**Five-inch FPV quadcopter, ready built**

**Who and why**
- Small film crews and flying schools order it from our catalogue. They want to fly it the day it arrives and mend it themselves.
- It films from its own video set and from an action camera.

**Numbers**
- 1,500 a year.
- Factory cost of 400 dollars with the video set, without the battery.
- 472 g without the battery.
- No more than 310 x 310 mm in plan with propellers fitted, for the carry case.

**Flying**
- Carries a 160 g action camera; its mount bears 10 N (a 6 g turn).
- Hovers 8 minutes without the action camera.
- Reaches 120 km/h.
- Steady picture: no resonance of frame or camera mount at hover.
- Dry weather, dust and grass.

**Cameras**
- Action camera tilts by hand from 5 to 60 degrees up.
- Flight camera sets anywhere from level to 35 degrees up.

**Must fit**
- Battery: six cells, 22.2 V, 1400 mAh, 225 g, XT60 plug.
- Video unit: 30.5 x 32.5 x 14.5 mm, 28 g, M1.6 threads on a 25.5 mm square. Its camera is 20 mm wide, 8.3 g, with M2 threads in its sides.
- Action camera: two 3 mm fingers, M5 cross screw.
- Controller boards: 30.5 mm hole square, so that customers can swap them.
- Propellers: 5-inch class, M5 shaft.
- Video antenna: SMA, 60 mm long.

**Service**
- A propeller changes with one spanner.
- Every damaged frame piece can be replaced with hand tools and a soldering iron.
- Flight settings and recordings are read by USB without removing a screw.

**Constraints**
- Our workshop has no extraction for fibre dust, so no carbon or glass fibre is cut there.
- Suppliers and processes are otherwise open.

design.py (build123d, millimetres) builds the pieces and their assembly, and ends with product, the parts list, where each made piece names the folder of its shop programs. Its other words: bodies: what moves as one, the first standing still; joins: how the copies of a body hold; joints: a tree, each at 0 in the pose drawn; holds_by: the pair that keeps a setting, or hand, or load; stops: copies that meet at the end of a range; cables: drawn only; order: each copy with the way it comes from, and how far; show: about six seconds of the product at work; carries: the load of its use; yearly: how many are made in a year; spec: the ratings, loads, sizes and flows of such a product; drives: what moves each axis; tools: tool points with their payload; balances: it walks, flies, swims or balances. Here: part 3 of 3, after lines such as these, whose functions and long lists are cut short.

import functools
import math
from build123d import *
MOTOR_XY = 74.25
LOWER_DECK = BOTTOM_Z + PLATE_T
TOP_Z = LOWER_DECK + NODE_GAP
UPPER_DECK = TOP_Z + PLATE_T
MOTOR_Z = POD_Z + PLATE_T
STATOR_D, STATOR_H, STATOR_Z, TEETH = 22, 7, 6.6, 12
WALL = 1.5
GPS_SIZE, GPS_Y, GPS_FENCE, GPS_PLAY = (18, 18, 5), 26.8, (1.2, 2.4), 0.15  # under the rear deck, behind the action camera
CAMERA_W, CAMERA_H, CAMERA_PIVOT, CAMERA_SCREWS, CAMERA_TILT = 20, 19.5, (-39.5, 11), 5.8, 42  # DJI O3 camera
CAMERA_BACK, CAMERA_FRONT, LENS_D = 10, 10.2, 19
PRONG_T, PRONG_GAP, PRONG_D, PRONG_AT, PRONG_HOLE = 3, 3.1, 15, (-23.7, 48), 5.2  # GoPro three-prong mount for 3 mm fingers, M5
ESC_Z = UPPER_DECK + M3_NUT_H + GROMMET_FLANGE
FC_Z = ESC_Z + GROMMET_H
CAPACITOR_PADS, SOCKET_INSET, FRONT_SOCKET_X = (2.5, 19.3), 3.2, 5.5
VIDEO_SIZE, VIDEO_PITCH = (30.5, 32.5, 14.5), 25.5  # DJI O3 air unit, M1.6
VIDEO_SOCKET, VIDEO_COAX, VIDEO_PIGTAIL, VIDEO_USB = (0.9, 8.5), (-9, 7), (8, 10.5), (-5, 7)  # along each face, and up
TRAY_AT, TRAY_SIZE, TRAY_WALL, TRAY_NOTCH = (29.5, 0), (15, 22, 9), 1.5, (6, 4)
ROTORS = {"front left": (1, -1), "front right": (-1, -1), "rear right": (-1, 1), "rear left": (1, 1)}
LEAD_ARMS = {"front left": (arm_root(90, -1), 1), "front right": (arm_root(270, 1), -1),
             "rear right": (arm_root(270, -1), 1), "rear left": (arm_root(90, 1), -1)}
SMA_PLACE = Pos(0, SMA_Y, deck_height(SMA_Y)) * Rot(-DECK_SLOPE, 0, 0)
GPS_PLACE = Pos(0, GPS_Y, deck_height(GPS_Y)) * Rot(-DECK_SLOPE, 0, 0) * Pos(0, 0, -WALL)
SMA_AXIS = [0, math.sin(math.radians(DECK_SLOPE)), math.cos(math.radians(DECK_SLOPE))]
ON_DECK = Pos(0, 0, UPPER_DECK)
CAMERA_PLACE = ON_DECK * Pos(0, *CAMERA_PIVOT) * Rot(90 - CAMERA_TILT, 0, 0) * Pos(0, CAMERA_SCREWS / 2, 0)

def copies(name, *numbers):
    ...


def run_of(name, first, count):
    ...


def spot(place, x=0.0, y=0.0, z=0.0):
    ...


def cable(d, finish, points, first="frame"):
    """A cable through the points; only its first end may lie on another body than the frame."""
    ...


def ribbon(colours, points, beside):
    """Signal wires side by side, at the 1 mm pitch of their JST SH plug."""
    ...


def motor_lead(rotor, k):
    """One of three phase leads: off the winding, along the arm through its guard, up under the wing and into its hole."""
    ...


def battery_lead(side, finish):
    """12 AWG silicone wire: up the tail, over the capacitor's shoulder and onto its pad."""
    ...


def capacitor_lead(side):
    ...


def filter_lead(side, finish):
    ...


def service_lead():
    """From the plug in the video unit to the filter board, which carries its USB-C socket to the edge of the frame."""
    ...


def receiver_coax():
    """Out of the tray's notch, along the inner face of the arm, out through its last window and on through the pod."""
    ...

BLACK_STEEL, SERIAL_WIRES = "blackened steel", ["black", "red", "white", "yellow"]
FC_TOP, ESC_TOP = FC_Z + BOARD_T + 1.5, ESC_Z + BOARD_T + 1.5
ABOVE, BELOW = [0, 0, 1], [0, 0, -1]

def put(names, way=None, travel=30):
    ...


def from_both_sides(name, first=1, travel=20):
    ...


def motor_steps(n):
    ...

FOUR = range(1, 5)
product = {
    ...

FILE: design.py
    "joints": [*[{"name": rotor, "type": "hinge", "on": "frame", "moves": f"{rotor} rotor", "at": [x * MOTOR_XY, y * MOTOR_XY, MOTOR_Z + STATOR_Z], "axis": [0, 0, 1]}
                 for rotor, (x, y) in ROTORS.items()],
               {"name": "camera tilt", "type": "hinge", "on": "frame", "moves": "camera", "at": list(spot(ON_DECK, 0, *CAMERA_PIVOT)), "axis": [1, 0, 0],
                "range": [0, CAMERA_TILT], "holds_by": ["Camera screw-3", "Camera cheek-1"]}],
    "stops": [{"joint": "camera tilt", "at": at, "between": ["Camera screw-3", "Camera cheek-1"]} for at in (0, CAMERA_TILT)],
    # 5.5 mN m/A: 15 A lasting and 35 A peak, at which a propeller turns 30,000 rpm and lifts 16 N
    "drives": [{"joint": rotor, "by": [f"Stator core-{n}", f"Flux ring-{n}"], "rated": 0.08, "peak": 0.19, "speed": 180000, "brake": False} for n, rotor in zip(FOUR, ROTORS)],
    # the action camera is sold apart; it brings the fingers and the M5 screw on which it tilts from 5 to 60 degrees
    "tools": [{"on": "Prong mount-1", "at": list(spot(ON_DECK, 0, *PRONG_AT)), "payload_kg": 0.16}],
    "balances": True,
    # Rails
    #   VBAT 22.2 V (25.2 V full), 60 A, to which the flight controller holds the throttle: the six-cell pack, which is sold apart, through the XT60 plug and two 12 AWG leads to the
    #     speed controller; the capacitor and the filter board's suppressor lie across its pads. Up to 0.9 A go on to the flight controller's two 60 V converters.
    #     As in all such aircraft there is no fuse. A shunt in the minus lead measures the current; the flight controller reads it and the pack's voltage,
    #     counts the charge and cuts back the throttle, and each channel switches off when its motor stalls.
    #   12 V, 1 A: step-down converter on the flight controller, for the video unit alone.
    #   5 V, 0.5 A: step-down converter on the flight controller or USB, each through its diode, for the control receiver, the satellite receiver and the 3.3 V.
    #   3.3 V, 0.25 A: regulator on the flight controller, for processor, inertial sensor, barometer and log memory.
    # Loads
    #   Each motor: three half bridges of the speed controller, by three 20 AWG leads; commutated on the idle phase, braked electrically.
    #   Speed controller: four throttle signals and the current signal by the stack harness.
    #   Video unit: 12 V and serial pair by its six-wire lead; camera by the coaxial bundle; USB by the service lead, from the socket on the filter board.
    #   Control receiver and satellite receiver: 5 V, ground and a serial pair each.
    #   Stop: the radio's arm switch and the failsafe cut the four throttle signals; pulling the plug cuts all.
    "cables": [
        *[motor_lead(rotor, k) for rotor in ROTORS for k in range(3)],
        battery_lead(1, "red rubber"), battery_lead(-1, "black rubber"), capacitor_lead(1), capacitor_lead(-1),
        filter_lead(-1, "red rubber"), filter_lead(1, "black rubber"), receiver_coax(), *service_lead(),
        # stack harness: supply, ground, four throttle signals, ground again and the current signal
        *ribbon(["red", "black", *["white"] * 4, "black", "yellow"], [
            (0, -20.4, ESC_TOP), (-0.8, -22, ESC_TOP + 1.2), (-2.6, -22.7, ESC_TOP + 4), (-4.4, -21.4, FC_TOP - 0.9), (-FRONT_SOCKET_X, -18.4, FC_TOP)], (1, 0, 0)),
        # video unit's lead
        *ribbon(["red", "black", "white", "grey", "brown", "yellow"], [
            (FRONT_SOCKET_X, -18.4, FC_TOP), (5.6, -21.8, FC_TOP - 0.9), (4.9, -23.6, FC_Z - 1), (2.2, -23.8, ESC_Z + 1.6), (VIDEO_SOCKET[0], -23.6, UPPER_DECK + 1),
            (VIDEO_SOCKET[0], -23.2, TOP_Z - 4), (VIDEO_SOCKET[0], -19.5, LOWER_DECK + VIDEO_SOCKET[1] + 0.3), (VIDEO_SOCKET[0], 3 - VIDEO_SIZE[1] / 2, LOWER_DECK + VIDEO_SOCKET[1])], (1, 0, 0)),
        # camera's coaxial bundle, with a loop between the decks for the tilt
        cable(2, "black rubber", [spot(CAMERA_PLACE, -2.5, 0, -CAMERA_BACK), (-2.5, -26.6, UPPER_DECK + 2), (-2.4, -26.2, TOP_Z - 1), (-2, -28.6, TOP_Z - 6), (-3.4, -34, TOP_Z - 9.4),
                                  (-9, -37.4, TOP_Z - 10.5), (-14.8, -34.4, TOP_Z - 10.5), (-15, -28, TOP_Z - 10.3), (-10.8, -21.6, TOP_Z - 10), (VIDEO_COAX[0], -VIDEO_SIZE[1] / 2, LOWER_DECK + VIDEO_COAX[1])], "camera"),
        # video antenna's pigtail, with a loop between the decks for lifting the canopy
        cable(1.2, "black rubber", [spot(ON_DECK * SMA_PLACE, 0, 0, -WALL - 5), (0, 36.5, UPPER_DECK + 12.6), (0, 31, UPPER_DECK + 11.8), (0, 25.5, UPPER_DECK + 10.6), (0, 23, UPPER_DECK + 6),
                                    (0, 23, TOP_Z), (-2.5, 24, TOP_Z - 5), (-8, 27, TOP_Z - 8), (-8, 34, TOP_Z - 9), (0, 35.5, TOP_Z - 9), (8, 34, TOP_Z - 9), (10, 26, TOP_Z - 8),
                                    (VIDEO_PIGTAIL[0], VIDEO_SIZE[1] / 2, LOWER_DECK + VIDEO_PIGTAIL[1])]),
        # control receiver's lead
        *ribbon(SERIAL_WIRES, [(18.4, 0, FC_TOP), (22, 0, FC_TOP - 1.2), (23.8, 0, FC_Z - 3), (24.2, 0, ESC_Z), (26, -0.8, TOP_Z), (28, -4, TOP_Z - 6),
                               (TRAY_AT[0], -6.8, LOWER_DECK + TRAY_WALL + 3)], (0, 1, 0)),
        # satellite receiver's lead, folded over the stack so that the canopy lifts far enough to unplug it
        *ribbon(SERIAL_WIRES, [*[(0, y, FC_TOP + z) for y, z in ((18.4, 0), (21, 0.8), (21.8, 3.4), (19.2, 5.2), (10, 4.2), (-8, 3), (-11.6, 4.2), (-11.6, 7.2), (-8, 8.4),
                                                                 (-2, 9.4), (3, 14.5), (8, 18.4), (13, 18.4))],
                               spot(ON_DECK * GPS_PLACE, 0, 1 - GPS_SIZE[1] / 2, 1 - GPS_SIZE[2])], (-1, 0, 0))],
    "order": [
        put(["Bottom plate-1"]),
        put([*run_of("Node post", 1, 2), *run_of("Side post", 1, 2), *run_of("Inner post", 1, 4)], ABOVE),
        put(run_of("Frame screw", 1, 6), BELOW, 12), put(run_of("Wing bolt", 1, 2), BELOW, 35),
        # the video unit comes with its camera, its pigtail and its six-wire lead plugged in
        put(["Video unit-1"], ABOVE), put(run_of("Video screw", 1, 4), BELOW, 10), put(["Service plug-1"], [-1, 0, 0], 10),
        put(["Battery plug-1", *run_of("Plug pin", 1, 2)], ABOVE), put(["Tail cover-1"], ABOVE), put(run_of("Plug screw", 1, 2), BELOW, 12),
        put(["Receiver tray-1"], ABOVE), put(["Receiver-1"], ABOVE),
        put(run_of("Filter screw", 1, 2), BELOW, 12), put(run_of("Filter spacer", 1, 2), ABOVE), put(["Filter board-1"], ABOVE), put(run_of("Filter nut", 1, 2), ABOVE),
        {"group": "upper deck", "steps": [put(["Top plate-1"]), put(run_of("Stack screw", 1, 4), BELOW), put(run_of("Stack nut", 1, 4), ABOVE),
                                          put(run_of("Cage foot", 1, 4), ABOVE, 10), put(run_of("Cage screw", 1, 4), BELOW, 10)]},
        # the camera and the SMA socket are passed up through the top plate's windows as it comes down; the decks clamp the arms before the pods go on
        put(copies("Arm plate", 1, 3, 5, 7), ABOVE), put(copies("Arm plate", 2, 4, 6, 8), ABOVE),
        put(["@upper deck"], ABOVE), put(run_of("Frame screw", 7, 6), ABOVE), put(run_of("Node nut", 1, 2), ABOVE),
        *[put([f"Lead guard-{n}"], list(Vector(spot(root, 0, out)) - root.position), 10) for n, (root, out) in zip(FOUR, LEAD_ARMS.values())],
        *[step for n in FOUR for step in (*motor_steps(n), put([f"@pod {n}"], ABOVE))],
        put(["Antenna holder-1"], BELOW, 20),
        put(["Receiver antenna-1"], [1, -1, 0], 45),  # its limp arms are threaded outward from between the lugs, not slid in from one end
        put(run_of("Pod spacer", 1, 4), BELOW, 15), put(run_of("Lower pod plate", 1, 4), BELOW, 10), put(run_of("Frame screw", 13, 8), BELOW, 12), put(run_of("Pod bolt", 1, 4), BELOW),
        {"group": "speed controller", "steps": [put(["Speed controller-1"]), put(run_of("Grommet", 1, 4), ABOVE, 10)]},
        put(["@speed controller"], ABOVE), put(["Capacitor-1"], ABOVE),
        {"group": "flight controller", "steps": [put(["Flight controller-1"]), put(run_of("Grommet", 5, 4), ABOVE, 10)]},
        put(["@flight controller"], ABOVE), put(run_of("Lock nut", 1, 4), ABOVE),
        {"group": "cage", "steps": [put(["Prong mount-1"]), put(["Dowel-1"], [1, 0, 0]), put(["Camera cheek-2"], [-1, 0, 0], 10), put(["Cross post-1"], [1, 0, 0], 10),
                                    put(["Camera cheek-1"], [1, 0, 0], 10), *from_both_sides("Mount screw"), *from_both_sides("Camera pad")]},
        put(["@cage"], ABOVE, 45), *from_both_sides("Cage screw", 5), *from_both_sides("Cage screw", 7),
        put(["Flight camera-1", "Camera lens-1"], [0, -1, 0]), *from_both_sides("Camera screw"),
        {"group": "canopy", "steps": [put(["Canopy-1"]), put(["Satellite receiver-1"], BELOW, 45), put(["SMA socket-1"], [-c for c in SMA_AXIS], 40), put(["SMA nut-1"], SMA_AXIS, 12)]},
        put(["@canopy"], ABOVE, 60), put(run_of("Washer", 1, 2), ABOVE), put(run_of("Lock nut", 5, 2), ABOVE),
        *from_both_sides("Cone washer"), *from_both_sides("Front canopy screw"), *from_both_sides("Cone washer", 3), *from_both_sides("Rear canopy screw"), *from_both_sides("Camera screw", 3),
        put(["Antenna coupling-1", "Video antenna-1"], SMA_AXIS, 15), put(["Battery pad-1"], BELOW, 10), put(["Skid plate-1"], BELOW, 10),
        put([*run_of("Propeller CCW", 1, 2), *run_of("Propeller CW", 1, 2)], ABOVE), put(run_of("Propeller nut", 1, 4), ABOVE, 12)],
    "show": [{"move": {"camera tilt": CAMERA_TILT}, "seconds": 0.8}, {"move": {"camera tilt": 12}, "seconds": 0.7},
             *[{"move": {rotor: -x * y * turns * 360 for rotor, (x, y) in ROTORS.items()}, "seconds": seconds, "steady": True} for turns, seconds in ((1, 1.2), (4, 1.5), (10, 2))]],
    "carries": [{"on": ["Prong mount-1"], "newtons": 10}],  # a 160 g action camera in a 6 g turn
    "spec": {"grams": 472, "volts": 22.2},  # without the pack
}
